Subject: 750 W servo motor with brake for our drive range

Hello,

We sell servo amplifiers to builders of packaging and assembly machines. Many have vertical axes that must not drop when the power is cut. We need an AC servo motor with a holding brake and an absolute encoder, made under contract and sold under our name: 20,000 a year, at a works cost of about 130 euros.

It must give 750 W: 2.4 N m at 3000 r/min continuously, 7.2 N m at peak, and 4500 r/min at most. Our 200 V class amplifier supplies a nominal 102 V, 5.8 A, and 18 A at peak. The brake must hold 2.4 N m without current, with no more than 1.5° of play at the shaft. It must release on 24 V less 10%, also when hot, and draw under 0.6 A. The encoder needs 17 bits per turn, and must count whole turns on a 3.6 V battery.

Existing machines fix the face: 80 mm square, pilot 70 h7 by 3 mm, and four 6.6 mm holes on a 90 mm circle. Their M6 screws, with 10 mm heads, go in from the motor's side. The plain 19 h6 shaft reaches 40 mm beyond the mounting face. Leads leave on one side and end in our six-way power plug and nine-way encoder plug.

Behind the mounting face there is 200 mm. Mass may be 4.5 kg. Belts pull 392 N across the shaft's tip and couplings push 147 N along it; with both, the bearings should last 10,000 hours at 3000 r/min. Air reaches 40 °C, and the winding must stay within class B's 80 K rise. We need IP55, except at the shaft opening and the plugs.

The maker is a motor works with winding, machining, presswork and assembly. Its regular suppliers cover castings, forgings, powder metal, sheet metal, plastics, rubber, springs, magnets and electronics.

Regards,
Product manager, drives

---

**What the shaft and the screws demand**

The belt load acts 46.5 mm ahead of the front bearing's middle, and the bearings stand 133.5 mm apart. The front one carries 392 × 180 / 133.5 = 529 N and the rear one 137 N. The bending moment of 18.2 N m stresses the 20 mm journal to 23 MPa, or about 70 MPa with a notch factor of 3 at its shoulder; C45 bears about 250 MPa in rotating bending.

The four screw heads shape the body. Its corners are cut back to leave 5.12 mm from each screw's axis, for a head of 5 mm radius.

**Choices within 80 mm square and 200 mm**

| Choice | Taken | Alternative, and why it loses |
|---|---|---|
| Frame | Resin moulded over the wound core | Aluminium housing: the cut corners leave 1.5 mm round a 76 mm core. A 3 mm wall would shrink the core to about 73 mm and add a costly part |
| Winding | 12 coils, one per tooth, 8 poles | Distributed winding: end turns of about 20 mm instead of 6 add 28 mm, so about 207 mm in all |
| Brake | Spring-applied | Permanent-magnet: no play, but its release depends on a voltage window, and its steady field lies beside the encoder |
| Castings | Aluminium | Iron: about 140 cm³ of flange and housing would gain 0.6 kg, for 4.6 kg in all |

From the front come flange, stator, brake, rear bearing and encoder. The brake housing is also the rear end shield, which saves a bracket.

**Torque from a 42 mm rotor**

Rotor and core are 55 mm long, with a 0.5 mm air gap. Rated torque needs a shear of 2.4 / (2π × 0.021² × 0.055) = 16 kPa at the rotor's surface, and peak torque 47 kPa. The estimated constant is 0.43 N m/A hot: 2.5 N m at 5.8 A and 7.7 N m at 18 A. At 4500 r/min the back EMF is 0.43 × 471 / √3 = 117 V, which suits a 200 V class amplifier. At 3000 r/min it is 78 V; whether the inductive drop fits within the nominal 102 V is still to be worked out.

Eight magnets are glued to flats and bound with 0.2 mm glass tape. At top speed each pulls outward with 0.0149 × 0.0191 × 471² = 63 N, which puts about 7 MPa in the tape.

**Heat and bolt force through a resin body**

Each coil has about 15 m of 0.475 mm wire. Four in parallel give 0.48 Ω hot, so the copper loses 3 × 5.8² × 0.48 = 48 W. Resin conducts poorly. The flange therefore has a rib under each coil and a skirt round the coils that ends 0.1 mm from the core.

Resin would also creep under bolts. Four steel tubes welded to the core stand 0.1 mm proud of the resin and take the force of the M4 tie bolts. At 2 N m each bolt pulls about 2 / (0.2 × 0.004) = 2500 N. The rear bearing's radial load adds 137 × 130 / (2 × 43) = 207 N when it acts sideways and at most 243 N on a diagonal, and its thrust of 317 N another 79 N, so the joint stays shut. The tubes also earth core, flange and housing.

**Bearings that keep the encoder still**

The front 6004 is 42 mm across and passes through the 43 mm stator bore, so the complete rotor goes in from behind. A wave washer loads it with 170 N. That exceeds the 147 N thrust, so the thrust cannot take the rotor across the bearings' play. But 0.14 mm more room for the washer would use up the 23 N between them, so the tolerances must be summed.

The rear 6202 locates the shaft. Were the front one to do so, a shaft 30 K hotter than the frame would move the code disc, 151 mm behind that bearing, by 151 × 12·10⁻⁶ × 30 = 0.05 mm, a fifth of the 0.25 mm optical gap.

The rear bearing takes 317 N of thrust, an equivalent load of 0.56 × 137 + 1.5 × 317 = 552 N. With 7.65 kN capacity it lasts (7650/552)³ = 2660 million turns, or 14,800 h. The front one bears 0.56 × 529 + 1.9 × 170 = 619 N against 9.4 kN, for about 19,000 h. At the rear, a 6002 with the same bore would last about 6000 h.

**A brake without adjustment**

Six springs of 8 N/mm, compressed by 3.8 mm, give about 183 N. Two faces at a mean radius of 24.5 mm and a friction of 0.4 hold 2 × 0.4 × 183 × 0.0245 = 3.6 N m. The rated 2.4 N m holds down to a friction of 0.27.

Three posts between yoke and fixed plate set the 0.2 mm gap and stop the armature turning. They are sorted by length, which replaces an adjuster. The disc slides on a 28 mm square hub with 0.12 mm play. Hub and notches together allow 0.65° + 0.38° = 1.0°. The 53 Ω coil draws 0.45 A at 24 V and 0.50 A at 26.4 V.

**Reading 17 bits behind a magnet**

An LED shines through a glass disc onto a photodiode array; the track's radius is 17.5 mm. Centring the disc within 0.003 mm leaves an error of about four counts. A chosen shim sets the optical gap. A two-pole ring magnet and two sensors on the board, which are not drawn, count turns on the battery. The boss screw is non-magnetic, as steel would lead the brake's stray field to those sensors.

**Materials and processes at 20,000 a year**

| Pieces | Material | Process and its demand |
|---|---|---|
| Flange, brake housing, encoder base | Aluminium A380 | Die-cast with draft; fits turned |
| Stator body | Bakelite, heat-conducting filled grade | Transfer-moulded; spigot bored |
| Laminations | Steel M400-50A | Progressive die |
| Spacer tubes | S235 | Sawn, ends ground |
| Shaft | C45 | Turned, ground |
| Rotor cores, brake hub; balance rings | Sintered steel; sintered stainless | Pressed with keyways, bores reamed |
| Yoke; posts; slinger; disc boss | S235; 11SMnPb30; stainless 303; 6061-T6 | Turned |
| Armature, fixed plate | S235 | Blanked, ground, nickel plated |
| Friction disc, bearing retainer | DC01 | Blanked |
| Lining | Bakelite friction compound | Hot-pressed on the disc, faced |
| Insulators, bobbin, power block, lead clamp, cover, hood | PBT-GF30 | Injection-moulded |
| Gasket; grommets | NBR | Die-cut; moulded |
| Terminals | Brass C260 | Blanked, bent |
| Brake springs | Spring steel | Coiled |
| Connection board, encoder board | FR4 | Etched; encoder board reflowed |
| Nameplate | PET | Die-cut |

Bearings, magnets, keys, code disc, LED, screws and plugs are bought.

**Leads on one side**

Four 2.3 mm wires leave a potted block in a 7.5 mm sleeve. The brake's two leads pass a clamped grommet and join them at the six-way plug. The 7 mm encoder cable has a flanged ferrule inside the cover to take a pull. Its cores form a loop, so the cover can be held 40 mm off while the board is plugged in.

**Assembly and service**

1. Weld core and tubes, wind the coils, solder the connection board, and mould the body over core and flange.
2. Build and balance the rotor; fit the front bearing and slinger.
3. Stack the brake, screw it into its housing, slide both over the shaft, and fit the rear bearing, circlip and retainer.
4. Lay the wave washer in the flange, guide this unit into the stator between centres, against the magnets' pull, and draw up the tie bolts.
5. Fit the encoder, centre the disc, store the zero and close the cover; then fit the power block and plugs.

Four screws open the encoder. The winding cannot be repaired.

**Check against the brief**

| Target | Verdict |
|---|---|
| 2.4 and 7.2 N m, 4500 r/min | To be tested; estimates above, of which saturation may take 7% at 18 A |
| 80 K winding rise | To be tested; estimate 70 K on a cooling plate of 0.55 K/W, which the buyer must confirm |
| Hold 2.4 N m | Met by calculation: 3.6 N m at friction 0.4 |
| Play under 1.5° | Met: 1.0° as drawn; tolerances must keep the play at hub and notches within 0.2 mm each |
| Release at 21.6 V, hot | To be tested; estimate 385 N against 183 N |
| Brake current under 0.6 A | Met: 0.50 A at 26.4 V |
| 17 bits, turns on battery | 17-bit disc fitted; counting beside the brake to be tested |
| Face, shaft, screws, plugs | Met as drawn, but for the screw heads: they have 0.12 mm, and a screw can stand 0.3 mm off centre in its hole. The corners must be cut deeper, and the flange's 10.5 mm spot faces widened |
| 200 mm | Met: 178.6 mm over the cover's screw heads |
| 4.5 kg | Met: 4.0 kg |
| Shaft loads, 10,000 h | Fatigue life met by calculation for each bearing: 14,800 h or more; the hot grease's life is not yet calculated |
| IP55 | To be tested |
| 130 euros | Not costed; needs suppliers' prices and work times before release. Moulded frame, shared end shield and sintered cores serve it |

Weak spots still open: heat leaves mainly through the flange, and the encoder's electronics run hot, at an estimated 89 °C, so any part rated for only 85 °C, such as the JST GH connectors, must be changed. Lining wear opens the brake gap with no means of adjustment; the magnet should still release it at about 0.3 mm. That leaves about 0.1 mm for wear, and we must ask the buyer how many emergency stops it has to last. The shaft opening has only a slinger, so it suits dry couplings, not oil-filled gearboxes.

design.py (build123d, millimetres) builds the pieces and their assembly, and ends with product, the parts list, where each made piece names the folder of its shop programs. Its other words: bodies: what moves as one, the first standing still; joins: how the copies of a body hold; joints: a tree, each at 0 in the pose drawn; after: joints that move first; stops: copies that meet at the end of a range; springs: their two ends; cables: drawn only; order: each copy with the way it comes from, and how far; show: about six seconds of the product at work; stands: false if it is held, hung or bolted down; mounted: what a wall, door or bench holds; in_place: wound, tied or threaded where it sits; carries: the load of its use; yearly: how many are made in a year; spec: the ratings, loads, sizes and flows of such a product; drives: what moves each axis; tools: tool points with their payload. Part 1 of 2:

FILE: design.py
"""750 W AC servo motor with holding brake and absolute encoder.

The pieces are drawn in the motor's frame: z along the shaft from the mounting face to the rear, y toward the outlets.
"""
from functools import cache
from math import atan2, cos, degrees, pi, radians, sin, tan

from build123d import *


# Body section and the joints along it
HALF, EAR, SIDE, KNEE = 40, 26.7, 22, 28.5  # the corners clear the 10 mm head of an ISO 4762 M6
EDGE_R, KNEE_R, SEAM_CHAMFER = 0.6, 3, 0.4
STATOR_Z, HOUSING_Z, HOUSING_END, COVER_END, BAND_END = 12, 95, 138, 175, 177.5
AXIS_HEIGHT = 41.5
LEAD_IN, EDGE_BREAK, ROOT_R = 0.5, 0.3, 0.5
CORNERS = ((1, 1), (-1, 1), (-1, -1), (1, -1))
TIE_X, TIE_Y, TIE_LENGTH = 21.5, 35, 130
TIE_HOLE, TIE_HEAD_D, TIE_HEAD_DEPTH = 4.5, 7.4, 5.5
TIES = [(sx * TIE_X, sy * TIE_Y) for sx, sy in CORNERS]
M3_CLEAR, M4_CLEAR, M3_SINK, M4_SINK = 3.4, 4.5, 6.72, 8.96

# Flange: the usual 80 mm servo face, pilot 70 h7, four M6 on a 90 circle
FLANGE_T, FLANGE_R, PILOT_D, PILOT_H, MOUNT_PCD, MOUNT_D, THROAT_D = 8, 7, 70, 3, 90, 6.6, 25.8
CAST_DRAFT, NECK_R, SPOT_D = 1.5, 1.5, 10.5
WEB_Z, SKIRT_IN, SKIRT_OUT, SKIRT_END, SKIRT_ROOT_R = -1, 71.6, 76, 19.9, 0.4
POCKET_IN, POCKET_OUT, POCKET_Z, POCKET_DRAFT, RIB_T = 25, 34.3, 3, 3, 4
CORED_D, CORED_X, CORED_Y = 3.5, 35.9, 19.3

# Spacer tubes round the tie bolts, from the flange to the brake housing
TUBE_D, TUBE_WALL, TUBE_SEAT_D, TUBE_Z, TUBE_PROUD = 7, 1.2, 7.1, 10, 0.1
TUBE_L, STATOR_END = HOUSING_Z - TUBE_Z, HOUSING_Z - TUBE_PROUD

# Bearings: bore, outside, width, inner ring's shoulder. The front one passes through the stator; the rear one locates, next to the encoder
FRONT_BEARING, FRONT_BEARING_Z = (20, 42, 12, 27), 0.5
REAR_BEARING, REAR_BEARING_Z = (15, 35, 11, 21.4), 134.5
FRONT_BEARING_END, REAR_BEARING_END = FRONT_BEARING_Z + FRONT_BEARING[2], REAR_BEARING_Z + REAR_BEARING[2]
SEAT_PLAY, SEAT_GRIP, BEARING_NIP = 0.02, 0.01, 0.15
WAVE_D, WAVE_EYE_D, WAVE_T, WAVES = 41.4, 34, 0.45, 4
RETAINER_D, RETAINER_EYE_D, RETAINER_T, RETAINER_R = 51.5, 29, 1.5, 21.7

# Stator: 12 slots
SLOTS, CORE_D, BORE_D, CORE_Z, SHEET_T, SHEETS = 12, 76, 43, 20, 0.5, 110
CORE_L = SHEET_T * SHEETS
CORE_END = CORE_Z + CORE_L
TOOTH_W, SLOT_IN, SLOT_OUT, SLOT_MOUTH, SEAM_R, SEAM_DEPTH = 6, 23.2, 33, 2.4, 5, 1
PEG_R, PEG_D, PEG_L, PEG_ANGLE, PEG_PLAY = 34, 2, 2, 30, 0.1
LINER_T, LINER_LAP, LINER_LIP, COIL_GAP, COIL_BUILD, COIL_PLAY = 0.25, 2.2, 22.4, 1.5, 3.6, 0.05
COIL_IN, COIL_OUT = SLOT_IN + LINER_T + COIL_PLAY, SLOT_OUT - LINER_T - COIL_PLAY
FLOOR_T, FLOOR_D, WALL_H, WALL_W, WALL_T, REST_H, REST_W = 2.4, 71.2, 6, 11, 2.2, 7.9, 2.5
PIN_D, PIN_X, PIN_Y, PIN_SINK, PIN_L, PIN_GRIP, PIN_HOLE, WRAP_D, WRAP_H = 1, 3.5, COIL_OUT + WALL_T / 2, 2.7, 7, 0.01, 1.3, 2, REST_H - WALL_H
BOARD_T, RING_IN, RING_OUT = 1.6, 47, 72
RING_Z = CORE_END + REST_H
RING_END = RING_Z + BOARD_T
TAB_W, TAB_T, TAB_Z, TAB_FOOT, TAB_TIP, TAB_PITCH = 2.3, 0.8, 86.8, 28, 51, 4.3  # 2.3 x 0.8 blade of a crimp receptacle
TABS = [(k - 1.5) * TAB_PITCH for k in range(4)]  # earth, U, W, V
TAB_BEND, LEG_W, LEG_L, LEG_SLOT = 0.8, 1.3, 1.8, (2, 1)
EARTHED, ARM_W, ARM_Y, LAP_L = 1, 2.8, 36.2, 6
SPIGOT_D, SPIGOT_PLAY, SPIGOT_Z, RECESS_Z, BORE_DRAFT = 73, 0.04, 91.5, 90.5, 0.55
MOULD_DRAFT = 0.5

# Power outlet
PAD_W, PAD_Z, PAD_H, PAD_DRAFT = 33, 77, 4, 3
BLOCK_W, BLOCK_L, BLOCK_H, NECK_W, NECK_L, NECK_H = 19, 9.5, 13.5, 18.2, 7.4, 2
BLOCK_Z = TAB_Z + TAB_T / 2
WINDOW_PITCH, WINDOW, WINDOW_DROP, LEDGE, LEDGE_DROP = 6.3, (2.2, 2, 1.2), 2.6, (3.2, 0.9, 0.8), 5.2
BLOCK_SINK, BLOCK_ROOF, CONTACT, CONTACT_Y = 2.5, 3, (3, 2.6, 9.5), 45
PLATE_L, PLATE_H, PLATE_T, PLATE_Z = 28, 24.5, 0.2, 28

# Shaft and rotor: 8 poles
SHAFT_D, SHAFT_OUT, STEP_Z, CENTRE_D = 19, 40, -4.5, 3.5
SLINGER_D = 25
ABUT_D, ABUT_L, COLLAR_D, CORE_SEAT_D, SHOULDER_D, HUB_SEAT_D, TAIL_D, STUB_D = 25, 2, 28, 24, 23, 20, 19, 10
STUB_Z, SHAFT_END, STUB_THREAD, STUB_DRILL = 148, 154, 9, 12
CLIP_GROOVE_D, CLIP_GROOVE_W, CLIP_T = 14.3, 1.1, 1  # DIN 471, 15
ROTOR_KEY, HUB_KEY = (4, 63, 2.5), (6, 12, 3.5)  # DIN 6885 A: width and height, length, depth in the shaft
KEY_PLAY, KEY_ROOM, PRESS, BALANCE_D, BALANCE_T = 0.04, 0.3, 0.03, 41, 3
POLES, ROTOR_FLAT, ROTOR_RIB_R, MAGNET_W, MAGNET_PLAY, MAGNET_R, MAGNET_EDGE, BAND_T = 8, 17.5, 19.4, 12.6, 0.15, 20.8, 1.8, 0.2

# Brake
BRAKE_D, BRAKE_R, BRAKE_GAP = 69, 30.5, 0.2
FIXED_Z, FIXED_T, FIXED_EYE_D, ARMATURE_T, ARMATURE_EYE_D = 92, 3, 37, 4, 25
DISC_D, DISC_T, DISC_NOTCH_R, LINING_D, LINING_EYE_D, LINING_T = 50, 2.5, 2, 54, 44, 5
HUB_D, HUB_Z, HUB_L, HUB_SQUARE, HUB_PLAY, HUB_LEAD_IN, SQUARE_R = 35, 85, 14, 28, 0.12, 1, 3
POST_D, POST_BORE, POST_PLAY, POST_ANGLE, POST_PILOT_D, POST_PILOT_L, POST_SEAT_D, POST_THREAD, POST_DRILL = 6.5, 3.3, 0.2, 60, 4.9, 2.5, 5, 14, 16
LINING_Z = FIXED_Z + FIXED_T
ARMATURE_Z = LINING_Z + LINING_T
YOKE_Z, YOKE_END, YOKE_EYE_D, YOKE_THREAD, YOKE_DRILL = ARMATURE_Z + ARMATURE_T + BRAKE_GAP, 132.5, 25, 8, 11
POST_L = YOKE_Z - LINING_Z
GROOVE_IN, GROOVE_OUT, GROOVE_DEPTH, NOTCH_W, NOTCH_DEPTH = 38, 53, 15.5, 5.4, 7.5
BOBBIN_T, BOBBIN_L, BOBBIN_PLAY, BOBBIN_DRAFT, WINDING_D, OUTLET_Y, OUTLET_Z = 1.1, 15, 0.1, 0.6, 52, 35.7, 108
BOBBIN_Z = YOKE_Z + GROOVE_DEPTH - BOBBIN_L
SPRINGS, SPRING_D, SPRING_WIRE, SPRING_COILS, SPRING_FREE, SPRING_HOLE, SPRING_DEPTH, SPRING_ANGLE = 6, 5, 0.8, 7, 17, 5.5, 13, 30
SPRING_L = SPRING_DEPTH + BRAKE_GAP

# Brake housing and its lead clamp
HOUSING_DRAFT = 0.5
ROOM_D, YOKE_SEAT_L, YOKE_PLAY, HOUSING_EYE_D = 70, 3, 0.05, 30
NOSE_D, NOSE_END, NOSE_LUG_W, NOSE_THREAD, NOSE_DRILL, REGISTER_D = 42, REAR_BEARING_END - BEARING_NIP, 7, 7.5, 9, 52
CHANNEL_W, CHANNEL_Y, CHANNEL_END, FLUTE_D, FLUTE_X, FLUTE_Y, FLUTE_END = 7.6, 37.7, 115, 9, 32.6, 18.3, 125
FLUTES = [(sx * FLUTE_X, sy * FLUTE_Y) for sx, sy in CORNERS]
CLAMP_X, CLAMP_W, CLAMP_H, CLAMP_Z, LUG_Z, LUG_END, CLAMP_PITCH, CLAMP_SCREW_Y = -8, 25, 6.5, 97.5, 102, 109, 15, 43.3
GROMMET_W, GROMMET_L, GROMMET_H, BRAKE_WIRE, BRAKE_PITCH = 7, 5, 7.9, 1.5, 2.4
GROMMET_OVER, WIRE_GRIP = 0.8, 0.2  # as moulded, before seat and clamp squeeze it
CLAMP_SCREWS = [(CLAMP_X + s * CLAMP_PITCH / 2, CLAMP_SCREW_Y) for s in (-1, 1)]

# Encoder
BASE_D, BASE_PLAY, BASE_BORE_END, DECK_Z, DECK_T, DECK_EYE_D, WAY_W, WAY_END, BOARD_Z, BOARD_D, BOARD_FLAT = 58.5, 0.02, 147.5, 152.5, 2.5, 17, 5, 150, 161.5, 67, 29.5
PILLAR_R, PILLAR_D, PILLAR_ANGLE = 29.5, 6.4, 60
DOWEL_D, DOWEL_L, DOWEL_OUT, DOWEL_ANGLE, DOWEL_GRIP, DOWEL_PLAY = 3, 8, 2.5, 30, 0.02, 0.05
RECEIVER, GRATING_T, OPTICAL_GAP, TURN_MAGNET = (7, 7, 1.8), 0.7, 0.25, (21, 1.5)
TRACK_R, CODE_D, CODE_EYE_D, CODE_PLAY, CODE_T = 17.5, 44, 16, 0.2, 1
CODE_Z = BOARD_Z - RECEIVER[2] - GRATING_T - OPTICAL_GAP - CODE_T
BOSS_Z, BOSS_END, BOSS_FLANGE_D, BOSS_FLANGE_T, BOSS_HEAD_D, BOSS_HEAD_Z, SHIM = 148.5, 160.5, 22, 2, 8, 156.5, (8, 4.1, 0.3)
LED_D, LED_CAN_D, LED_RIM, LED_H, LED_PIN, LED_PITCH, LED_HOLE = 5.4, 4.7, 0.5, 4.7, 1.5, 2.54, 4.75
LED_Z = DECK_Z - LED_RIM
SOCKET_DEPTH, SOCKET_H, SOCKET_PITCH, PLUG_L, SOCKET_Y, LED_SOCKET_X, CORES = 4.1, 4.3, 1.25, 5.7, 22, 26.5, 8  # JST GH
PLUG_OUT = PLUG_L + 1 - SOCKET_DEPTH / 2

# Encoder cover and cable hood
COVER_GROW, BEAD_GROW, BEAD_Z, BEAD_END, COVER_WALL, BAND_W = 1, 1.5, 137.3, 139.7, 2.8, 27
COVER_X, COVER_Y, COVER_THREAD, COVER_DRILL, COVER_BOSS_D, COVER_STOP_D = 35, 19.5, 9, 10.5, 7.4, 5.6
SEMS_D, SEMS_T = 7, (0.5, 0.7)  # captive plain and spring washer
COVER_SCREWS = [(sx * COVER_X, sy * COVER_Y) for sx, sy in CORNERS]
GASKET_T, GASKET_SQUEEZE, GASKET_EYE_D = 1, 0.2, 70
HOOD_W, HOOD_L, HOOD_H, HOOD_Z, HOOD_Y, HOOD_SLOPE, HOOD_SIDE_SLOPE, HOOD_WALL = 28, 17, 8, 165, 40.2, 1.8, 0.6, 1.8
CABLE_D, BUSH_D, BUSH_NECK_D, BUSH_NECK_L, BUSH_SQUEEZE = 7, 11.2, 9.4, 3, 1.1
CABLE_GRIP, FERRULE_L, FERRULE_T, FERRULE_D, LOOP_Y, LOOP_R = 0.6, 3, 0.5, 11, 12, 9
SHEATH_END = HOOD_Y - BUSH_NECK_L - FERRULE_L

# Leads and plugs
WIRE_D, SLEEVE_D, CORE_WIRE_D, PLUG_PITCH, PLUG_TOWER = 2.3, 7.5, 0.8, 4.2, 3.7
WHITE_TOWER, WHITE_BODY, BLACK_TOWER, BLACK_BODY, SHELL_L = 9.6, 10, 11, 12, 19

UP = (Align.CENTER, Align.CENTER, Align.MIN)
OUTWARD = (Align.CENTER, Align.MIN)


def slope(length, angle):
    return length * tan(radians(angle))


def on_circle(radius, count, start=0):
    """Points evenly spaced on a circle."""
    return [(radius * cos(radians(a)), radius * sin(radians(a))) for a in (start + 360 * k / count for k in range(count))]


def level(z):
    return Plane.XY.offset(z)


def outward(y):
    """The plane at height y that faces the outlets; its second axis points to the front."""
    return Plane(origin=(0, y, 0), x_dir=(1, 0, 0), z_dir=(0, 1, 0))


def profile(*corners):
    """Half a section to revolve about z: corners (r, z), or (r, z, radius) where rounded."""
    with BuildSketch(Plane.XZ) as half:
        Polygon(*[c[:2] for c in corners], align=None)
        for r, z, radius in (c for c in corners if len(c) == 3):
            fillet(half.vertices().sort_by_distance((r, z, 0))[0], radius)
    return half.sketch


def body_section(z, grow=0.0):
    """The body's outline at z: a square whose corners are cut back to clear the mounting screws."""
    quarter = [(HALF, SIDE), (EAR, KNEE), (EAR, HALF)]
    upper = quarter + [(-x, y) for x, y in quarter[::-1]]
    with BuildSketch(level(z)) as outline:
        Polygon(*upper, *[(-x, -y) for x, y in upper], align=None)
        if grow:
            offset(amount=grow, kind=Kind.INTERSECTION)
        corners = outline.vertices().sort_by_distance((0, 0, 0))
        fillet(corners[4:], max(EDGE_R + grow, EDGE_R))
        fillet(outline.vertices().sort_by_distance((0, 0, 0))[:4], KNEE_R - grow)
    return outline.sketch


def ring(outer, inner, length):
    with BuildPart() as piece:
        with BuildSketch():
            Circle(outer / 2)
            Circle(inner / 2, mode=Mode.SUBTRACT)
        extrude(amount=length)
    return piece.part


# ---------------------------------------------------------------- flange and stator


def slot_places():
    return PolarLocations(0, SLOTS, 180 / SLOTS)


@cache
def flange_blank():
    """The flange without its holes. A rib lies under each coil and a skirt reaches round them to the core, so that their heat goes into the machine."""
    turn, c = radians(180 / SLOTS), LEAD_IN
    inner, outer = (y * tan(turn) - RIB_T / 2 / cos(turn) for y in (POCKET_IN, POCKET_OUT))
    with BuildPart() as pocket:  # the resin keys into these
        with BuildSketch() as mouth:
            Polygon((-inner, POCKET_IN), (inner, POCKET_IN), (outer, POCKET_OUT), (-outer, POCKET_OUT), align=None)
            fillet(mouth.vertices(), 2)
        extrude(amount=STATOR_Z - POCKET_Z, taper=POCKET_DRAFT)
        fillet(pocket.edges().group_by(Axis.Z)[-1], 1)
    with BuildPart() as corner:  # cut back behind the plate like the body, and blended into it
        with BuildSketch() as mouth:
            Polygon((EAR, KNEE), (2 * HALF - EAR, 2 * SIDE - KNEE), (2 * HALF - EAR, HALF + 5), (EAR, HALF + 5), align=None)
            fillet(mouth.vertices(), KNEE_R)
            offset(amount=EDGE_R / 2)
        extrude(amount=STATOR_Z - FLANGE_T, taper=CAST_DRAFT)
        fillet(corner.edges().group_by(Axis.Z)[-1], NECK_R)
        mirror(about=Plane.YZ)
        mirror(about=Plane.XZ)
    with BuildPart() as flange:
        with BuildSketch():
            RectangleRounded(2 * HALF, 2 * HALF, FLANGE_R)
        extrude(amount=STATOR_Z, taper=CAST_DRAFT)
        with Locations(Pos(0, 0, STATOR_Z) * Rot(0, 180, 0)):
            add(corner.part, mode=Mode.SUBTRACT)
            with slot_places():
                add(pocket.part, mode=Mode.SUBTRACT)
            with GridLocations(2 * CORED_X, 2 * CORED_Y, 2, 2):  # the thick corners are cored out
                Cone(CORED_D / 2, CORED_D / 2 - slope(STATOR_Z - POCKET_Z, CAST_DRAFT), STATOR_Z - POCKET_Z, align=UP, mode=Mode.SUBTRACT)
        revolve(profile((0, -PILOT_H), (PILOT_D / 2 - c, -PILOT_H), (PILOT_D / 2, c - PILOT_H), (PILOT_D / 2, 0), (0, 0)), Axis.Z)
        revolve(profile((SKIRT_IN / 2 - slope(SKIRT_END - STATOR_Z, CAST_DRAFT), STATOR_Z), (SKIRT_OUT / 2, STATOR_Z), (SKIRT_OUT / 2, SKIRT_END), (SKIRT_IN / 2, SKIRT_END)), Axis.Z)
        fillet(flange.edges().filter_by(GeomType.CIRCLE).filter_by(lambda edge: abs(edge.radius - SKIRT_OUT / 2) < 0.01).sort_by(Axis.Z)[0], SKIRT_ROOT_R)
    return flange.part


def make_flange():
    seat, c = (FRONT_BEARING[1] + SEAT_PLAY) / 2, LEAD_IN
    with BuildPart() as flange:
        add(flange_blank())
        revolve(profile((0, -PILOT_H), (THROAT_D / 2, -PILOT_H), (THROAT_D / 2, WEB_Z), (seat, WEB_Z), (seat, STATOR_Z - c), (seat + c, STATOR_Z), (0, STATOR_Z)), Axis.Z, mode=Mode.SUBTRACT)
        with Locations(*[(x, y, FLANGE_T) for x, y in on_circle(MOUNT_PCD / 2, 4, 45)]):
            Cylinder(SPOT_D / 2, STATOR_Z - FLANGE_T, align=UP, mode=Mode.SUBTRACT)
            Hole(MOUNT_D / 2)
        with Locations(*[(x, y, SKIRT_END) for x, y in TIES]):  # M4 for the tie bolts, under the spacer tubes' seats
            CounterBoreHole(2, TUBE_SEAT_D / 2, SKIRT_END - TUBE_Z)
    return flange.part


def make_spacer_tube():
    """Four of them are welded to the core. They carry the tie bolts' force past the resin, and bond core, flange and housing to earth."""
    return ring(TUBE_D, TUBE_D - 2 * TUBE_WALL, TUBE_L)


def slot_outline(inset=0.0):
    """One slot about +y, between two parallel teeth; inset moves its walls inward."""
    turn = radians(180 / SLOTS)
    tooth = [(TOOTH_W / 2 + inset, SLOT_IN + inset), (TOOTH_W / 2 + inset, SLOT_OUT - inset)]
    left = [(x * cos(turn) - y * sin(turn), x * sin(turn) + y * cos(turn)) for x, y in tooth]
    return [(0, (SLOT_IN + inset) / cos(turn)), *[(-x, y) for x, y in left], (0, (SLOT_OUT - inset) / cos(turn)), *left[::-1]]


def slot_mouth(width=SLOT_MOUTH):
    Rectangle(width, SLOT_IN + 2, align=OUTWARD, mode=Mode.SUBTRACT)


def core_outline():
    """The core's rim, with four grooves for the spacer tubes and two for further weld seams."""
    Circle(CORE_D / 2)
    with Locations(*TIES):
        Circle(TUBE_D / 2, mode=Mode.SUBTRACT)
    with PolarLocations(CORE_D / 2 + SEAM_R - SEAM_DEPTH, 2):
        Circle(SEAM_R, mode=Mode.SUBTRACT)
    Circle(BORE_D / 2, mode=Mode.SUBTRACT)


def make_lamination():
    with BuildPart() as sheet:
        with BuildSketch():
            core_outline()
            with slot_places():
                Polygon(*slot_outline(), align=None, mode=Mode.SUBTRACT)
                slot_mouth()
            with Locations(*on_circle(PEG_R, 3, PEG_ANGLE)):
                Circle((PEG_D + PEG_PLAY) / 2, mode=Mode.SUBTRACT)
        extrude(amount=SHEET_T)
    return sheet.part


def make_slot_liner():
    """Stands out of the core at both ends, where it laps the insulators, and is folded into the slot's mouth. z = 0 is the core's front face."""
    with BuildPart() as liner:
        with BuildSketch(level(-LINER_LAP)):
            Polygon(*slot_outline(), align=None)
            with Locations((0, LINER_LIP)):
                Rectangle(SLOT_MOUTH, COIL_IN + 1 - LINER_LIP, align=OUTWARD)
            Polygon(*slot_outline(LINER_T), align=None, mode=Mode.SUBTRACT)
            slot_mouth(SLOT_MOUTH - 2 * LINER_T)
        extrude(amount=CORE_L + 2 * LINER_LAP)
    return liner.part


def pin_places():
    """Start and finish of each coil."""
    return [tuple((Rot(0, 0, 360 * k / SLOTS) * Pos(x, PIN_Y, 0)).position)[:2] for k in range(SLOTS) for x in (-PIN_X, PIN_X)]


def make_insulator(bare=False):
    """End cap of the core: a floor under each coil, a lip inside it and a wall outside with two holes for pins and a rest for the board; pegs below."""
    draft = 0 if bare else MOULD_DRAFT
    with BuildPart() as cap:
        with BuildSketch():
            Circle(FLOOR_D / 2)
            Circle(BORE_D / 2, mode=Mode.SUBTRACT)
            with slot_places():
                if bare:
                    slot_gap()
                else:
                    Polygon(*slot_outline(), align=None, mode=Mode.SUBTRACT)
                    slot_mouth()
        extrude(amount=FLOOR_T)
        with BuildSketch(level(FLOOR_T)):
            with PolarLocations(0, SLOTS):
                Rectangle(TOOTH_W + 3, COIL_IN, align=OUTWARD)
            Circle(BORE_D / 2, mode=Mode.SUBTRACT)
        extrude(amount=WALL_H - FLOOR_T, taper=draft)
        with BuildSketch(level(FLOOR_T)):
            with PolarLocations(PIN_Y, SLOTS):
                Rectangle(WALL_T, WALL_W)
        extrude(amount=WALL_H - FLOOR_T, taper=draft)
        with BuildSketch(level(WALL_H)):
            with PolarLocations(PIN_Y, SLOTS):
                Rectangle(WALL_T - 0.4, REST_W)
        extrude(amount=REST_H - WALL_H, taper=draft)
        if not bare:
            with Locations(*[(x, y, WALL_H) for x, y in pin_places()]):
                Hole((PIN_D - PIN_GRIP) / 2, PIN_SINK)
            with Locations(*[(x, y, -PEG_L) for x, y in on_circle(PEG_R, 3, PEG_ANGLE)]):
                Cone(PEG_D / 2 - 0.1, PEG_D / 2, PEG_L, align=UP)
    return cap.part


def make_coil_pin():
    with BuildPart() as pin:
        Cylinder(PIN_D / 2, PIN_L, align=UP)
        chamfer(pin.edges().filter_by(GeomType.CIRCLE), 0.3)
    return pin.part


def make_coil(hollow=True):
    """100 turns round the tooth on +y; the winder wraps both ends round their pins. z = 0 is the core's middle."""
    turn, eye, ledge = radians(180 / SLOTS), CORE_L + 2 * FLOOR_T, CORE_L / 2 + WALL_H
    inner, outer = (y * tan(turn) - COIL_GAP / 2 / cos(turn) for y in (COIL_IN, COIL_OUT))
    with BuildPart() as coil:
        with BuildSketch(outward(COIL_IN)):
            RectangleRounded(2 * outer + 0.4, eye + 2 * COIL_BUILD, COIL_BUILD + 0.5)
            if hollow:
                Rectangle(TOOTH_W + 2 * (LINER_T + COIL_PLAY), eye, mode=Mode.SUBTRACT)
        extrude(amount=COIL_OUT - COIL_IN)
        with BuildSketch():
            Polygon((-inner, COIL_IN), (inner, COIL_IN), (outer, COIL_OUT), (-outer, COIL_OUT), align=None)
        extrude(amount=eye, both=True, mode=Mode.INTERSECT)
        with Locations((-PIN_X, PIN_Y, ledge), (PIN_X, PIN_Y, ledge)):
            Box(0.5, 3, 0.7, align=(Align.CENTER, Align.MAX, Align.MIN))
            Cylinder(WRAP_D / 2, WRAP_H, align=UP)
            if hollow:
                Cylinder(PIN_D / 2, WRAP_H, align=UP, mode=Mode.SUBTRACT)
    return coil.part


def coil_places():
    return [Rot(0, 0, 360 * k / SLOTS) * Pos(0, 0, CORE_Z + CORE_L / 2) for k in range(SLOTS)]


def insulator_places():
    return [Pos(0, 0, CORE_END), Pos(0, 0, CORE_Z) * Rot(0, 180, 0)]


def leg_places():
    return [(x, TAB_FOOT + TAB_T / 2) for x in TABS[1:]]


def make_connection_board():
    with BuildPart() as board:
        add(ring(RING_OUT, RING_IN, BOARD_T))
        with Locations(*pin_places()):
            Hole(PIN_HOLE / 2)
        with BuildSketch():
            with Locations(*leg_places()):
                SlotOverall(*LEG_SLOT)
        extrude(amount=BOARD_T, mode=Mode.SUBTRACT)
    return board.part


def blade_side():
    """The right edge of a blade along +y: a waist by which the resin holds it, and a lead-in at its tip."""
    w, waist = TAB_W / 2, HALF - 1
    return [(w, waist), (w - 0.2, waist + 0.4), (w - 0.2, waist + 1.4), (w, waist + 1.8), (w, TAB_TIP - 1), (w - 0.5, TAB_TIP)]


def bent_strip(plane, width, drop):
    """A quarter bend and the leg under it, drawn on the plane: the leg's back is at 0, and the strip's underside is z = 0."""
    outside = TAB_BEND + TAB_T
    with BuildSketch(plane) as side:
        with Locations((outside, -TAB_BEND)):
            Circle(outside)
            Circle(TAB_BEND, mode=Mode.SUBTRACT)
            Rectangle(outside, outside, align=(Align.MAX, Align.MIN), mode=Mode.INTERSECT)
        with Locations((0, -drop)):
            Rectangle(TAB_T, drop - TAB_BEND, align=(Align.MIN, Align.MIN))
    extrude(side.sketch, width / 2, both=True)


def make_terminal():
    """A blade whose leg stands in a slot of the connection board, on two shoulders."""
    right, drop = [(TAB_W / 2, TAB_FOOT + TAB_T + TAB_BEND), *blade_side()], TAB_Z - RING_END
    with BuildPart() as blade:
        with BuildSketch():
            Polygon(*right, *[(-x, y) for x, y in right[::-1]], align=None)
        extrude(amount=TAB_T)
        bent_strip(Plane((0, TAB_FOOT, 0), (0, 1, 0), (1, 0, 0)), TAB_W, drop)
        with Locations((0, TAB_FOOT, -drop)):
            Box(LEG_W, TAB_T, LEG_L, align=(Align.CENTER, Align.MIN, Align.MAX))
    return blade.part


def earth_outline(start):
    """The earth terminal in the flat, from x = start: an arm that passes outside the connection board, and the blade."""
    x, low, high, knee = TABS[0], TIE_Y - ARM_W / 2, TIE_Y + ARM_W / 2, 7 - TIE_X
    return [(start, low), (knee, low), (x - TAB_W, ARM_Y), (x + TAB_W / 2, ARM_Y), *[(x + w, y) for w, y in blade_side()], *[(x - w, y) for w, y in blade_side()[::-1]],
            (x - TAB_W - 0.6, ARM_Y + ARM_W), (knee - 0.6, high), (start, high)]


def make_earth_terminal():
    """One piece from the earth wire's receptacle to a spacer tube, on which its leg is brazed."""
    back = TUBE_D / 2 - TIE_X
    with BuildPart() as blade:
        with BuildSketch():
            Polygon(*earth_outline(back + TAB_T + TAB_BEND), align=None)
        extrude(amount=TAB_T)
        bent_strip(Plane((back, TIE_Y, 0), (1, 0, 0), (0, -1, 0)), ARM_W, LAP_L)
    return blade.part


def slot_gap():
    """What liner and coils leave of a slot."""
    Rectangle(COIL_GAP, COIL_OUT + 1, align=OUTWARD, mode=Mode.SUBTRACT)
    Rectangle(SLOT_MOUTH - 2 * LINER_T, COIL_IN + 0.4, align=OUTWARD, mode=Mode.SUBTRACT)


@cache
def wound_core():
    """The room that flange, core, tubes, insulators, coils, pins, board and terminals take in the mould."""
    with BuildPart() as core:
        add(flange_blank())
        with Locations(*[(x, y, TUBE_Z) for x, y in TIES]):
            Cylinder(TUBE_D / 2, TUBE_L, align=UP)
        with BuildSketch(level(CORE_Z)):
            core_outline()
            with slot_places():
                slot_gap()
            for x, y in TIES:  # the weld seams beside the tubes
                with Locations((x, y)):
                    Rectangle(TUBE_D / 2 + 1, TUBE_D - 1.5, rotation=degrees(atan2(y, x)), align=(Align.MAX, Align.CENTER))
        extrude(amount=CORE_L)
        with Locations((0, 0, STATOR_Z)), PolarLocations(PIN_Y, SLOTS):  # the films of resin between flange, insulator and core are left out
            Box(WALL_T - 0.4, REST_W, CORE_Z - REST_H - STATOR_Z, align=UP)
        with Locations((0, 0, CORE_Z - FLOOR_T)):
            add(ring(SKIRT_OUT, FLOOR_D - 1, FLOOR_T))
            with PolarLocations(PIN_Y, SLOTS):
                Box(WALL_T + 1, WALL_W, WALL_H - FLOOR_T, align=(Align.MIN, Align.CENTER, Align.MAX))
        cap, coil, blade = make_insulator(True), make_coil(False), make_terminal()
        add([place * cap for place in insulator_places()] + [Pos(0, 0, RING_Z) * ring(RING_OUT, RING_IN, BOARD_T)])
        add([place * coil for place in coil_places()])
        with Locations(*[(x, y, CORE_END + WALL_H) for x, y in pin_places()]):
            Cylinder(PIN_D / 2, PIN_L - PIN_SINK, align=UP)
        with Locations((TUBE_D / 2 - TIE_X, TIE_Y, TAB_Z - LAP_L)):  # the braze
            Box(1, ARM_W, LAP_L - TAB_BEND, align=(Align.MAX, Align.CENTER, Align.MIN))
        add([Pos(x, 0, TAB_Z) * blade for x in TABS[1:]] + [Pos(0, 0, TAB_Z) * make_earth_terminal()])
    return core.part


def stator_shape(stock=0.0):
    """What the mould's steel forms: the outside, the pad, the bore, and the spigot with stock to bore it true."""
    rear, bore, lip, c = (SPIGOT_D + SPIGOT_PLAY) / 2 - stock, BORE_D / 2, CORE_Z - WALL_H, LEAD_IN
    with BuildPart() as body:
        extrude(body_section(STATOR_Z), STATOR_END - STATOR_Z)
        chamfer(body.edges().group_by(Axis.Z)[-1], SEAM_CHAMFER)
        extrude(body_section(POCKET_Z, -NECK_R), STATOR_Z - POCKET_Z)  # fills the flange's pockets
        for y, inset in ((HALF - SEAM_CHAMFER, 0), (HALF + PAD_H, slope(PAD_H, PAD_DRAFT))):
            with BuildSketch(outward(y)):
                with Locations((0, -STATOR_END)):
                    Rectangle(PAD_W - 2 * inset, STATOR_END - PAD_Z - inset, align=OUTWARD)
        loft(ruled=True)
        with BuildSketch(outward(HALF + PAD_H)):  # seat of the power block
            with Locations((0, -BLOCK_Z)):
                Rectangle(NECK_W + 0.1, NECK_L + 0.1)
        extrude(amount=-BLOCK_SINK, mode=Mode.SUBTRACT)
        revolve(profile((0, STATOR_Z), (bore, STATOR_Z), (bore, lip), (bore + 0.1, lip), (bore + 0.1 + slope(RECESS_Z - lip, BORE_DRAFT), RECESS_Z), (rear, RECESS_Z),
                        (rear, STATOR_END - c), (rear + c, STATOR_END), (0, STATOR_END)), Axis.Z, mode=Mode.SUBTRACT)
    return body.part


def make_stator_body():
    with BuildPart() as body:
        add(stator_shape())
        add(wound_core(), mode=Mode.SUBTRACT)
    return body.part


def make_nameplate():
    with BuildPart() as plate:
        with BuildSketch():
            RectangleRounded(PLATE_L, PLATE_H, 1)
        extrude(amount=PLATE_T)
    return plate.part


def make_power_block():
    """Stands on z = 0, the pad's face; +y is its front."""
    front, wall = BLOCK_L / 2, slope(BLOCK_H, MOULD_DRAFT)
    with BuildPart() as block:
        with BuildSketch(level(NECK_H)):
            RectangleRounded(BLOCK_W, BLOCK_L, 0.7)
        extrude(amount=BLOCK_H - NECK_H, taper=MOULD_DRAFT)
        fillet(block.edges().group_by(Axis.Z)[-1], 0.4)
        with BuildSketch(level(-BLOCK_SINK)):
            Rectangle(NECK_W, NECK_L)
        extrude(amount=NECK_H + BLOCK_SINK)
        with BuildSketch(level(-BLOCK_SINK)):  # a chamber for each receptacle
            with Locations(*[(x, 0) for x in TABS]):
                Rectangle(CONTACT[0] + 0.3, CONTACT[1] + 0.3)
        extrude(amount=BLOCK_H + BLOCK_SINK - BLOCK_ROOF, taper=MOULD_DRAFT, mode=Mode.SUBTRACT)
        with Locations(*[(x, 0, BLOCK_H) for x in TABS]):
            Hole(WIRE_D / 2 + 0.05, BLOCK_ROOF)
        with Locations((0, front - WINDOW[2] / 2, BLOCK_H - WINDOW_DROP)), GridLocations(WINDOW_PITCH, 0, 3, 1):
            Box(WINDOW[0], WINDOW[2], WINDOW[1], mode=Mode.SUBTRACT)
        with Locations((0, front + LEDGE[2] / 2 - wall, BLOCK_H - LEDGE_DROP)), GridLocations(WINDOW_PITCH, 0, 3, 1):
            Box(LEDGE[0], LEDGE[2], LEDGE[1])
    return block.part


def make_receptacle():
    with BuildPart() as contact:
        Box(CONTACT[0], CONTACT[1], CONTACT[2] - 2.5, align=UP)
        Cylinder(CONTACT[1] / 2 - 0.05, CONTACT[2], align=UP)
        Box(TAB_W, TAB_T - 0.02, TAB_TIP - CONTACT_Y + 0.2, align=UP, mode=Mode.SUBTRACT)
    return contact.part


# ---------------------------------------------------------------- rotor


def shaft_steps():
    """Diameter and end of each step of the shaft, from the output end."""
    return [(SHAFT_D, STEP_Z), (FRONT_BEARING[0] + SEAT_GRIP, FRONT_BEARING_END), (ABUT_D, FRONT_BEARING_END + ABUT_L), (COLLAR_D, CORE_Z - BALANCE_T),
            (CORE_SEAT_D + PRESS, CORE_END + BALANCE_T + LEAD_IN), (SHOULDER_D, HUB_Z), (HUB_SEAT_D + PRESS, HUB_Z + HUB_L + LEAD_IN), (TAIL_D, REAR_BEARING_Z),
            (REAR_BEARING[0] + SEAT_GRIP, STUB_Z), (STUB_D - SEAT_PLAY, SHAFT_END)]


def key_seats():
    """Each key, with the radius of its floor and the z of its middle. The rotor's key stands out of its seat, and leads the cores on."""
    return [(ROTOR_KEY, CORE_SEAT_D / 2 - ROTOR_KEY[2], CORE_Z + ROTOR_KEY[1] / 2), (HUB_KEY, HUB_SEAT_D / 2 - HUB_KEY[2], HUB_Z + HUB_L - LEAD_IN - HUB_KEY[1] / 2)]


def make_key(width, length, depth):
    with BuildPart() as key:
        with BuildSketch():
            SlotOverall(length, width, rotation=90)
        extrude(amount=width)
    return key.part


def keyed_bore(bore, seat, key):
    """A bore with the keyway for that seat on +y."""
    width, _, depth = key
    with BuildSketch() as hole:
        Circle(bore / 2)
        Rectangle(width + KEY_PLAY, seat / 2 - depth + width + KEY_ROOM, align=OUTWARD)
    return hole.sketch


def bore_lead_in(bore):
    Cone(bore / 2 + LEAD_IN, bore / 2 - LEAD_IN, 2 * LEAD_IN, align=UP, mode=Mode.SUBTRACT)


def shaft_outline():
    """(r, z) along the shaft; every step has a lead-in toward the end that its part comes from."""
    corners, z, steps = [], -SHAFT_OUT, shaft_steps()
    for k, (d, end) in enumerate(steps):
        r, before, after = d / 2, steps[k - 1][0] if k else 0, steps[k + 1][0] if k + 1 < len(steps) else 0
        lead_in = lambda step: min(LEAD_IN, round(step / 4, 1)) if step < 1.5 or step > 9 else EDGE_BREAK
        c = lead_in(d - before)
        corners += [(r - c, z), (r, z + c)] if c > 0 else [(r, z)]
        c = lead_in(d - after)
        corners += [(r, end - c), (r - c, end)] if c > 0 else [(r, end)]
        z = end
    return corners


def make_shaft():
    with BuildPart() as shaft:
        revolve(profile((0, slope(CENTRE_D / 2, 60) - SHAFT_OUT), (CENTRE_D / 2, -SHAFT_OUT), *shaft_outline(), (0, SHAFT_END)), Axis.Z)
        with Locations((0, 0, REAR_BEARING_END)):
            add(ring(SHOULDER_D, CLIP_GROOVE_D, CLIP_GROOVE_W), mode=Mode.SUBTRACT)
        for key, floor, z in key_seats():
            with Locations(outward(floor).location * Pos(0, -z, 0)):
                add(make_key(*key), mode=Mode.SUBTRACT)
        with Locations((0, 0, SHAFT_END)):  # M4 in a centre hole
            CounterSinkHole(2, 2.5, STUB_THREAD, 60)
            Hole(1.65, STUB_DRILL)
    return shaft.part


def make_slinger():
    bore, r, c = (FRONT_BEARING[0] + SEAT_GRIP - PRESS) / 2, SLINGER_D / 2, 0.3
    with BuildPart() as slinger:
        revolve(profile((bore, -PILOT_H), (r, -PILOT_H), (r, FRONT_BEARING_Z - c), (r - c, FRONT_BEARING_Z), (bore + c, FRONT_BEARING_Z), (bore, FRONT_BEARING_Z - c)), Axis.Z)
    return slinger.part


def make_rotor_core(bore=CORE_SEAT_D):
    """Half of the rotor's iron. The key clocks it to the other half, and ribs between its flats place the magnets."""
    with BuildPart() as core:
        with BuildSketch():
            Circle(ROTOR_RIB_R)
            with PolarLocations(ROTOR_FLAT, POLES, 180 / POLES):
                Rectangle(MAGNET_R - ROTOR_FLAT, MAGNET_W + MAGNET_PLAY, align=(Align.MIN, Align.CENTER), mode=Mode.SUBTRACT)
            add(keyed_bore(bore, CORE_SEAT_D, ROTOR_KEY), mode=Mode.SUBTRACT)
        extrude(amount=CORE_L / 2)
        if bore == CORE_SEAT_D:
            bore_lead_in(bore)
    return core.part


def make_balance_ring(bore=CORE_SEAT_D):
    """Shuts the magnets in, and is drilled to balance the rotor."""
    with BuildPart() as balance:
        with BuildSketch():
            Circle(BALANCE_D / 2)
            add(keyed_bore(bore, CORE_SEAT_D, ROTOR_KEY), mode=Mode.SUBTRACT)
        extrude(amount=BALANCE_T)
        if bore == CORE_SEAT_D:
            bore_lead_in(bore)
    return balance.part


def make_magnet():
    """A loaf on +y, whose sloping shoulders lessen the cogging."""
    w, edge = MAGNET_W / 2, ROTOR_FLAT + MAGNET_EDGE
    with BuildPart() as magnet:
        with BuildSketch():
            Polygon((-w, ROTOR_FLAT), (w, ROTOR_FLAT), (w, edge), (0, edge + slope(w, 27)), (-w, edge), align=None)
            Circle(MAGNET_R, mode=Mode.INTERSECT)
        extrude(amount=CORE_L)
    return magnet.part


def make_magnet_band():
    return ring(2 * (MAGNET_R + BAND_T), 2 * MAGNET_R, CORE_L)


def ball_track(bore, outside, width, play, mode):
    with Locations((0, 0, width / 2)):
        Torus((bore + outside) / 4, (outside - bore) / 7 + play, mode=mode)


def make_inner_ring(bore, outside, width, shoulder):
    with BuildPart() as inner:
        add(ring(shoulder, bore, width))
        chamfer(inner.edges().filter_by(GeomType.CIRCLE).sort_by(SortBy.RADIUS)[:2], 0.6)
        ball_track(bore, outside, width, 0.05, Mode.SUBTRACT)
    return inner.part


def make_outer_ring(bore, outside, width, shoulder):
    """With its balls and seals, which lie a little under its faces."""
    r, land, seal = outside / 2, (outside - (shoulder - bore)) / 2 + 0.5, shoulder / 2 + 0.05
    with BuildPart() as outer:
        revolve(profile((seal, 0.4), (land, 0.4), (land, 0), (r, 0, 0.6), (r, width, 0.6), (land, width), (land, width - 0.4), (seal, width - 0.4)), Axis.Z)
        ball_track(bore, outside, width, 0, Mode.ADD)
    return outer.part


def make_wave_washer():
    rise, angles = FRONT_BEARING_Z - WEB_Z + 0.3 - WAVE_T, [k * pi / 24 for k in range(48)]
    rims = [Edge.make_spline([Vector(d / 2 * cos(a), d / 2 * sin(a), rise * (1 + cos(WAVES * a)) / 2 - 0.15) for a in angles], periodic=True) for d in (WAVE_EYE_D, WAVE_D)]
    with BuildPart() as washer:
        add(Solid.extrude(Face.make_surface_from_curves(*rims), (0, 0, WAVE_T)))
    return washer.part


def make_circlip():
    with BuildPart() as clip:
        with BuildSketch():
            with Locations((0, -0.4)):
                Circle(CLIP_GROOVE_D / 2 + 1.8)
            with Locations((-2.3, 8.7), (2.3, 8.7)):
                Circle(1.8)
                Circle(0.85, mode=Mode.SUBTRACT)
            Circle(CLIP_GROOVE_D / 2, mode=Mode.SUBTRACT)
            Rectangle(1.4, 12, align=OUTWARD, mode=Mode.SUBTRACT)
        extrude(amount=CLIP_T)
    return clip.part


def make_retainer():
    """Clamps the rear bearing's outer ring, which stands proud of its seat."""
    with BuildPart() as plate:
        add(ring(RETAINER_D, RETAINER_EYE_D, RETAINER_T))
        with Locations(*on_circle(RETAINER_R, 3, PILLAR_ANGLE)):
            Hole(M3_CLEAR / 2)
    return plate.part


# ---------------------------------------------------------------- brake


def housing_block():
    """The housing's outside, with the lug for the lead clamp."""
    with BuildPart() as block:
        loft([body_section(HOUSING_Z), body_section(HOUSING_END, -slope(HOUSING_END - HOUSING_Z, HOUSING_DRAFT))], ruled=True)
        with BuildSketch(outward(HALF - 1)):
            with Locations((CLAMP_X, -(LUG_Z + LUG_END) / 2)):
                RectangleRounded(CLAMP_W, LUG_END - LUG_Z, 0.8)
        extrude(amount=CLAMP_H + 1, taper=1)
        fillet(block.edges().group_by(Axis.Y)[-1], 0.5)
    return block.part


def housing_nose(stock=0.0):
    """The rear bearing's boss, with three lugs for the retainer's screws; their tips are turned to the encoder's register"""
    with BuildPart() as nose:
        with BuildSketch(level(HOUSING_END)):
            Circle(NOSE_D / 2)
            with PolarLocations(0, 3, PILLAR_ANGLE):
                Rectangle(REGISTER_D, NOSE_LUG_W, align=(Align.MIN, Align.CENTER))
        extrude(amount=NOSE_END + stock - HOUSING_END, taper=CAST_DRAFT)
        r, end, c = REGISTER_D / 2, NOSE_END + stock, LEAD_IN
        tip = [(r + stock + slope(end - HOUSING_END, CAST_DRAFT), HOUSING_END), (r + stock, end)] if stock else [(r, HOUSING_END), (r, end - c), (r - c, end)]
        revolve(profile((0, HOUSING_END), *tip, (0, end)), Axis.Z, mode=Mode.INTERSECT)
    return nose.part


def housing_channel(start=SPIGOT_Z):
    """The way of the coil's leads past the brake's plates"""
    with BuildPart() as channel:
        for z in (start, CHANNEL_END):
            inset = slope(z - HOUSING_Z, 1)
            with BuildSketch(level(z)):
                with Locations((CLAMP_X, CHANNEL_Y - 4)):
                    RectangleRounded(CHANNEL_W - 2 * inset, 8 - 2 * inset, 1.2)
        loft(ruled=True)
    return channel.part


def housing_flutes(start=SPIGOT_Z):
    """Four flutes core out the corners, and stop short of the cover's threads"""
    with BuildPart() as flutes:
        with Locations(*[(x, y, start) for x, y in FLUTES]):
            Cone(FLUTE_D / 2 - slope(start - HOUSING_Z, 1), FLUTE_D / 2 - slope(FLUTE_END - HOUSING_Z, 1), FLUTE_END - start, align=UP)
    return flutes.part


def housing_window():
    """The seat of the leads' grommet, through the top wall."""
    with BuildPart() as window:
        with BuildSketch(outward(HALF + CLAMP_H)):
            with Locations((CLAMP_X, -LUG_Z)):
                RectangleRounded(GROMMET_W + 0.2, GROMMET_L + 0.2, 1.2)
        extrude(amount=CHANNEL_Y - 1.5 - HALF - CLAMP_H, taper=1)
    return window.part


def make_brake_housing():
    """Also the rear end shield: spigot, yoke's seat and bearing seat are in line."""
    spigot, room, seat, c = SPIGOT_D / 2, ROOM_D / 2, (BRAKE_D + YOKE_PLAY) / 2, LEAD_IN
    seat_z, eye, bearing = YOKE_END - YOKE_SEAT_L, HOUSING_EYE_D / 2, (REAR_BEARING[1] + SEAT_PLAY) / 2
    with BuildPart() as housing:
        add([housing_block(), housing_nose()])
        revolve(profile((0, SPIGOT_Z), (spigot - c, SPIGOT_Z), (spigot, SPIGOT_Z + c), (spigot, HOUSING_Z), (0, HOUSING_Z)), Axis.Z)
        revolve(profile((0, SPIGOT_Z), (room + EDGE_BREAK, SPIGOT_Z), (room, SPIGOT_Z + EDGE_BREAK), (room, seat_z), (seat, seat_z + c), (seat, YOKE_END), (eye, YOKE_END), (eye, REAR_BEARING_Z),
                        (bearing, REAR_BEARING_Z), (bearing, NOSE_END - c), (bearing + c, NOSE_END), (0, NOSE_END)), Axis.Z, mode=Mode.SUBTRACT)
        add([housing_channel(), housing_flutes(), housing_window()], mode=Mode.SUBTRACT)
        with Locations(*[(x, y, NOSE_END) for x, y in on_circle(RETAINER_R, 3, PILLAR_ANGLE)]):  # M3 for the retainer, blind
            Hole(1.5, NOSE_THREAD)
            Hole(1.25, NOSE_DRILL)
        with Locations((*dowel_places()[0], HOUSING_END)):  # clocks the encoder's base
            Hole((DOWEL_D + DOWEL_PLAY) / 2, HOUSING_END - YOKE_END)
        with Locations(*[(x, y, LUG_END) for x, y in CLAMP_SCREWS]):  # M2.5
            Hole(1.25, LUG_END - LUG_Z)
        with Locations(*[(x, y, HOUSING_END) for x, y in TIES]):
            CounterBoreHole(TIE_HOLE / 2, TIE_HEAD_D / 2, TIE_HEAD_DEPTH)
        with Locations(*[(x, y, HOUSING_END) for x, y in on_circle(BRAKE_R, 3)]):
            CounterSinkHole(M4_CLEAR / 2, M4_SINK / 2, HOUSING_END - YOKE_END, 90)
        with Locations(*[(x, y, HOUSING_END) for x, y in on_circle(PILLAR_R, 3, PILLAR_ANGLE)]):  # M3 for the encoder
            Hole(1.5, HOUSING_END - YOKE_END)
        with Locations(*[(x, y, HOUSING_END) for x, y in COVER_SCREWS]):  # M3 for the cover, blind
            Hole(1.5, COVER_THREAD)
            Hole(1.25, COVER_DRILL)
    return housing.part


def make_lead_clamp():
    """Lies on z = 0, its front face, and is drawn toward +z against the lug."""
    length = LUG_Z - CLAMP_Z
    with BuildPart() as clamp:
        with BuildSketch(level(length)):
            with Locations((0, CLAMP_H / 2)):
                RectangleRounded(CLAMP_W, CLAMP_H, 0.7)
        extrude(amount=-length, taper=1)
        with BuildSketch(level(length)):
            with Locations((0, CLAMP_H / 2)):
                Rectangle(GROMMET_W + 0.2, 2 * CLAMP_H)
        extrude(amount=-GROMMET_L / 2 + 0.3, taper=1, mode=Mode.SUBTRACT)
        with Locations(*[(x - CLAMP_X, y - HALF) for x, y in CLAMP_SCREWS]):
            Hole(1.45)
    return clamp.part

def make_lead_grommet():
    with BuildPart() as grommet:
        with BuildSketch():
            RectangleRounded(GROMMET_W + GROMMET_OVER, GROMMET_L + GROMMET_OVER, 1.4)
            with GridLocations(BRAKE_PITCH, 0, 2, 1):
                Circle((BRAKE_WIRE - WIRE_GRIP) / 2, mode=Mode.SUBTRACT)
        extrude(amount=GROMMET_H)
    return grommet.part


def make_yoke():
    """z = 0 is its pole face."""
    length, r, c = YOKE_END - YOKE_Z, BRAKE_D / 2, LEAD_IN
    with BuildPart() as yoke:
        revolve(profile((YOKE_EYE_D / 2, 0), (r - c, 0), (r, c), (r, length - c), (r - c, length), (YOKE_EYE_D / 2, length)), Axis.Z)
        add(ring(GROOVE_OUT, GROOVE_IN, GROOVE_DEPTH), mode=Mode.SUBTRACT)
        with Locations((CLAMP_X, (GROOVE_IN + GROOVE_OUT) / 4, 0)):  # notch for the coil's leads
            Box(NOTCH_W, r, NOTCH_DEPTH, align=(Align.CENTER, Align.MIN, Align.MIN), mode=Mode.SUBTRACT)
        with Locations(*on_circle(BRAKE_R, SPRINGS, SPRING_ANGLE)):
            Hole(SPRING_HOLE / 2, SPRING_DEPTH)
        with Locations(*on_circle(BRAKE_R, 3, POST_ANGLE)):  # seat and M3 for each post
            Hole(POST_SEAT_D / 2, POST_PILOT_L + LEAD_IN)
            Hole(1.5, POST_THREAD)
            Hole(1.25, POST_DRILL)
        with Locations(*[(x, y, length) for x, y in on_circle(BRAKE_R, 3)]):  # M4 for the housing
            Hole(2, YOKE_THREAD)
            Hole(1.65, YOKE_DRILL)
    return yoke.part


def make_bobbin():
    bore, r, t, lean = (GROOVE_IN + BOBBIN_PLAY) / 2, (GROOVE_OUT - 2 * BOBBIN_PLAY) / 2, BOBBIN_T, slope(BOBBIN_L, BOBBIN_DRAFT)
    barrel, rim = bore + lean + t, t - 0.15
    with BuildPart() as bobbin:
        revolve(profile((bore + lean, 0), (r, 0), (r, rim), (barrel, t, ROOT_R), (barrel, BOBBIN_L - t, ROOT_R), (r, BOBBIN_L - rim), (r, BOBBIN_L), (bore, BOBBIN_L)), Axis.Z)
    return bobbin.part


def make_brake_coil():
    """930 turns; the joints to its two leads are taped into a tongue. z = 0 is the bobbin's front."""
    barrel = GROOVE_IN + BOBBIN_PLAY + 2 * (slope(BOBBIN_L, BOBBIN_DRAFT) + BOBBIN_T)
    with BuildPart() as coil:
        revolve(profile((barrel / 2, BOBBIN_T, ROOT_R), (WINDING_D / 2, BOBBIN_T), (WINDING_D / 2, BOBBIN_L - BOBBIN_T), (barrel / 2, BOBBIN_L - BOBBIN_T, ROOT_R)), Axis.Z)
        with Locations((CLAMP_X, barrel / 2 + 2, OUTLET_Z - BOBBIN_Z)):
            Box(NOTCH_W - 0.8, OUTLET_Y + 1 - barrel / 2 - 2, 3, align=(Align.CENTER, Align.MIN, Align.MIN))
    return coil.part


def make_brake_spring():
    return ring(SPRING_D, SPRING_D - 2 * SPRING_WIRE, SPRING_L)


def make_armature():
    with BuildPart() as armature:
        with BuildSketch() as outline:
            Circle(BRAKE_D / 2)
            Circle(ARMATURE_EYE_D / 2, mode=Mode.SUBTRACT)
            with PolarLocations(BRAKE_R + 5, 3, POST_ANGLE):
                SlotCenterToCenter(10, POST_D + POST_PLAY, mode=Mode.SUBTRACT)
            fillet(outline.vertices().sort_by_distance((0, 0, 0))[-6:], 1.5)
        extrude(amount=ARMATURE_T)
    return armature.part


def make_post():
    """Its pilot stands in the yoke and its shoulder on the pole face, so that its length alone sets the gap."""
    r, pilot, bore, end, c = POST_D / 2, POST_PILOT_D / 2, POST_BORE / 2, POST_L + POST_PILOT_L, EDGE_BREAK
    with BuildPart() as post:
        revolve(profile((bore, 0), (r - c, 0), (r, c), (r, POST_L), (pilot, POST_L), (pilot, end - c), (pilot - c, end), (bore, end)), Axis.Z)
    return post.part


def make_fixed_plate():
    with BuildPart() as plate:
        add(ring(BRAKE_D, FIXED_EYE_D, FIXED_T))
        with Locations(*[Pos(x, y, 0) * Rot(180, 0, 0) for x, y in on_circle(BRAKE_R, 3, POST_ANGLE)]):
            CounterSinkHole(M3_CLEAR / 2, M3_SINK / 2, counter_sink_angle=90)
    return plate.part


def make_disc_core(square=HUB_SQUARE + HUB_PLAY):
    """The steel core; six notches in its rim key the lining. The corners of its square hole clear the hub, which bears on the flats."""
    with BuildPart() as disc:
        with BuildSketch():
            Circle(DISC_D / 2)
            with PolarLocations(DISC_D / 2 + 1, 6):
                Circle(DISC_NOTCH_R + 0.5, mode=Mode.SUBTRACT)
            RectangleRounded(square, square, SQUARE_R, rotation=45, mode=Mode.SUBTRACT)
        extrude(amount=DISC_T)
    return disc.part


def make_lining(stock=0.0):
    """Hot-pressed round the core's rim. Both faces are then finished to one thickness, so that neither the core's nor a bond's counts in the gap."""
    with BuildPart() as lining:
        with Locations((0, 0, -stock)):
            add(ring(LINING_D, LINING_EYE_D, LINING_T + 2 * stock))
        with Locations((0, 0, (LINING_T - DISC_T) / 2)):
            add(make_disc_core(), mode=Mode.SUBTRACT)
    return lining.part


def make_brake_hub(bore=HUB_SEAT_D):
    """Keyed and pressed on the shaft, against a shoulder."""
    with BuildPart() as hub:
        with BuildSketch():
            Rectangle(HUB_SQUARE, HUB_SQUARE, rotation=45)
            Circle(HUB_D / 2, mode=Mode.INTERSECT)
        extrude(amount=HUB_L)
        if bore == HUB_SEAT_D:
            chamfer(hub.edges().group_by(Axis.Z)[-1], HUB_LEAD_IN)
            bore_lead_in(bore)
        extrude(keyed_bore(bore, HUB_SEAT_D, HUB_KEY), HUB_L, mode=Mode.SUBTRACT)
    return hub.part


# ---------------------------------------------------------------- encoder


def dowel_places():
    return on_circle(PILLAR_R, 2, DOWEL_ANGLE)


def base_way(stock=0.0):
    """The way of the LED's wires out through the skirt."""
    foot = HOUSING_END - stock
    with BuildPart() as way:
        with BuildSketch(Plane.YZ.offset(REGISTER_D / 2 - 2)) as arch:
            Polygon(*[(s * (WAY_W / 2 + slope(WAY_END - z, 2)), z) for s, z in ((-1, foot), (1, foot), (1, WAY_END), (-1, WAY_END))], align=None)
            fillet(arch.vertices().sort_by(Axis.Y)[-2:], 1)
        extrude(amount=8)
    return way.part


def base_casting(stock=0.0):
    """A cup round the disc on a skirt round the retainer, with ribs for three screws and two dowels."""
    foot, top, deck_end, wall = HOUSING_END - stock, BOARD_Z + stock, DECK_Z + DECK_T, REGISTER_D / 2 - 0.4
    lean = lambda z: slope(z - HOUSING_END, 1)
    with BuildPart() as base:
        revolve(profile((0, foot), (BASE_D / 2 - lean(foot), foot), (BASE_D / 2 - lean(top), top), (0, top)), Axis.Z)
        with Locations(*[(x, y, foot) for x, y in on_circle(PILLAR_R, 3, PILLAR_ANGLE) + dowel_places()]):
            Cone(PILLAR_D / 2 + lean(BOARD_Z) - lean(foot), PILLAR_D / 2 + lean(BOARD_Z) - lean(top), top - foot, align=UP)
        revolve(profile((0, foot), (wall + slope(HOUSING_END - foot, 2), foot), (wall - slope(DECK_Z - HOUSING_END, 2), DECK_Z, 1), (DECK_EYE_D / 2, DECK_Z), (DECK_EYE_D / 2 + 0.15, deck_end),
                        (wall, deck_end, 1), (wall + slope(top - deck_end, 3), top), (0, top)), Axis.Z, mode=Mode.SUBTRACT)
        add(base_way(stock), mode=Mode.SUBTRACT)
        with Locations(*[(x, y, DECK_Z) for x, y in on_circle(PILLAR_R, 3, PILLAR_ANGLE)]):  # screw holes, cored from both ends
            Cone(M3_CLEAR / 2, M3_CLEAR / 2 + slope(top - DECK_Z, 1), top - DECK_Z, align=UP, mode=Mode.SUBTRACT)
            Cone(M3_CLEAR / 2, M3_CLEAR / 2 + slope(DECK_Z - foot, 1), DECK_Z - foot, rotation=(180, 0, 0), align=UP, mode=Mode.SUBTRACT)
    return base.part


def make_encoder_base():
    bore, c = (REGISTER_D + BASE_PLAY) / 2, LEAD_IN
    with BuildPart() as base:
        add(base_casting())
        revolve(profile((0, HOUSING_END), (bore + c, HOUSING_END), (bore, HOUSING_END + c), (bore, BASE_BORE_END), (0, BASE_BORE_END)), Axis.Z, mode=Mode.SUBTRACT)
        with Locations((0, 0, BOARD_Z)):
            with Locations(*dowel_places()):
                Hole((DOWEL_D - DOWEL_GRIP) / 2)
            with Locations((TRACK_R, 0)):
                Hole(LED_HOLE / 2)
    return base.part


def make_dowel():
    with BuildPart() as dowel:
        Cylinder(DOWEL_D / 2, DOWEL_L, align=UP)
        chamfer(dowel.edges().filter_by(GeomType.CIRCLE), EDGE_BREAK)
    return dowel.part


def make_disc_boss():
    """Its pilot leaves the disc room to be centred."""
    r, pilot, flange, floor, c = CODE_EYE_D / 2, (CODE_EYE_D - CODE_PLAY) / 2, BOSS_FLANGE_D / 2, SHAFT_END + SHIM[2], EDGE_BREAK
    with BuildPart() as boss:
        revolve(profile((STUB_D / 2 + c, BOSS_Z), (r - c, BOSS_Z), (r, BOSS_Z + c), (r, CODE_Z - BOSS_FLANGE_T), (flange, CODE_Z - BOSS_FLANGE_T), (flange, CODE_Z), (pilot, CODE_Z),
                        (pilot, BOSS_END - c), (pilot - c, BOSS_END), (BOSS_HEAD_D / 2, BOSS_END), (BOSS_HEAD_D / 2, BOSS_HEAD_Z), (M4_CLEAR / 2, BOSS_HEAD_Z),
                        (M4_CLEAR / 2, floor), (STUB_D / 2, floor), (STUB_D / 2, BOSS_Z + c)), Axis.Z)
    return boss.part


def make_shim():
    return ring(*SHIM)


def make_code_disc():
    return ring(CODE_D, CODE_EYE_D, CODE_T)


def make_turn_magnet():
    return ring(TURN_MAGNET[0], CODE_EYE_D, TURN_MAGNET[1])
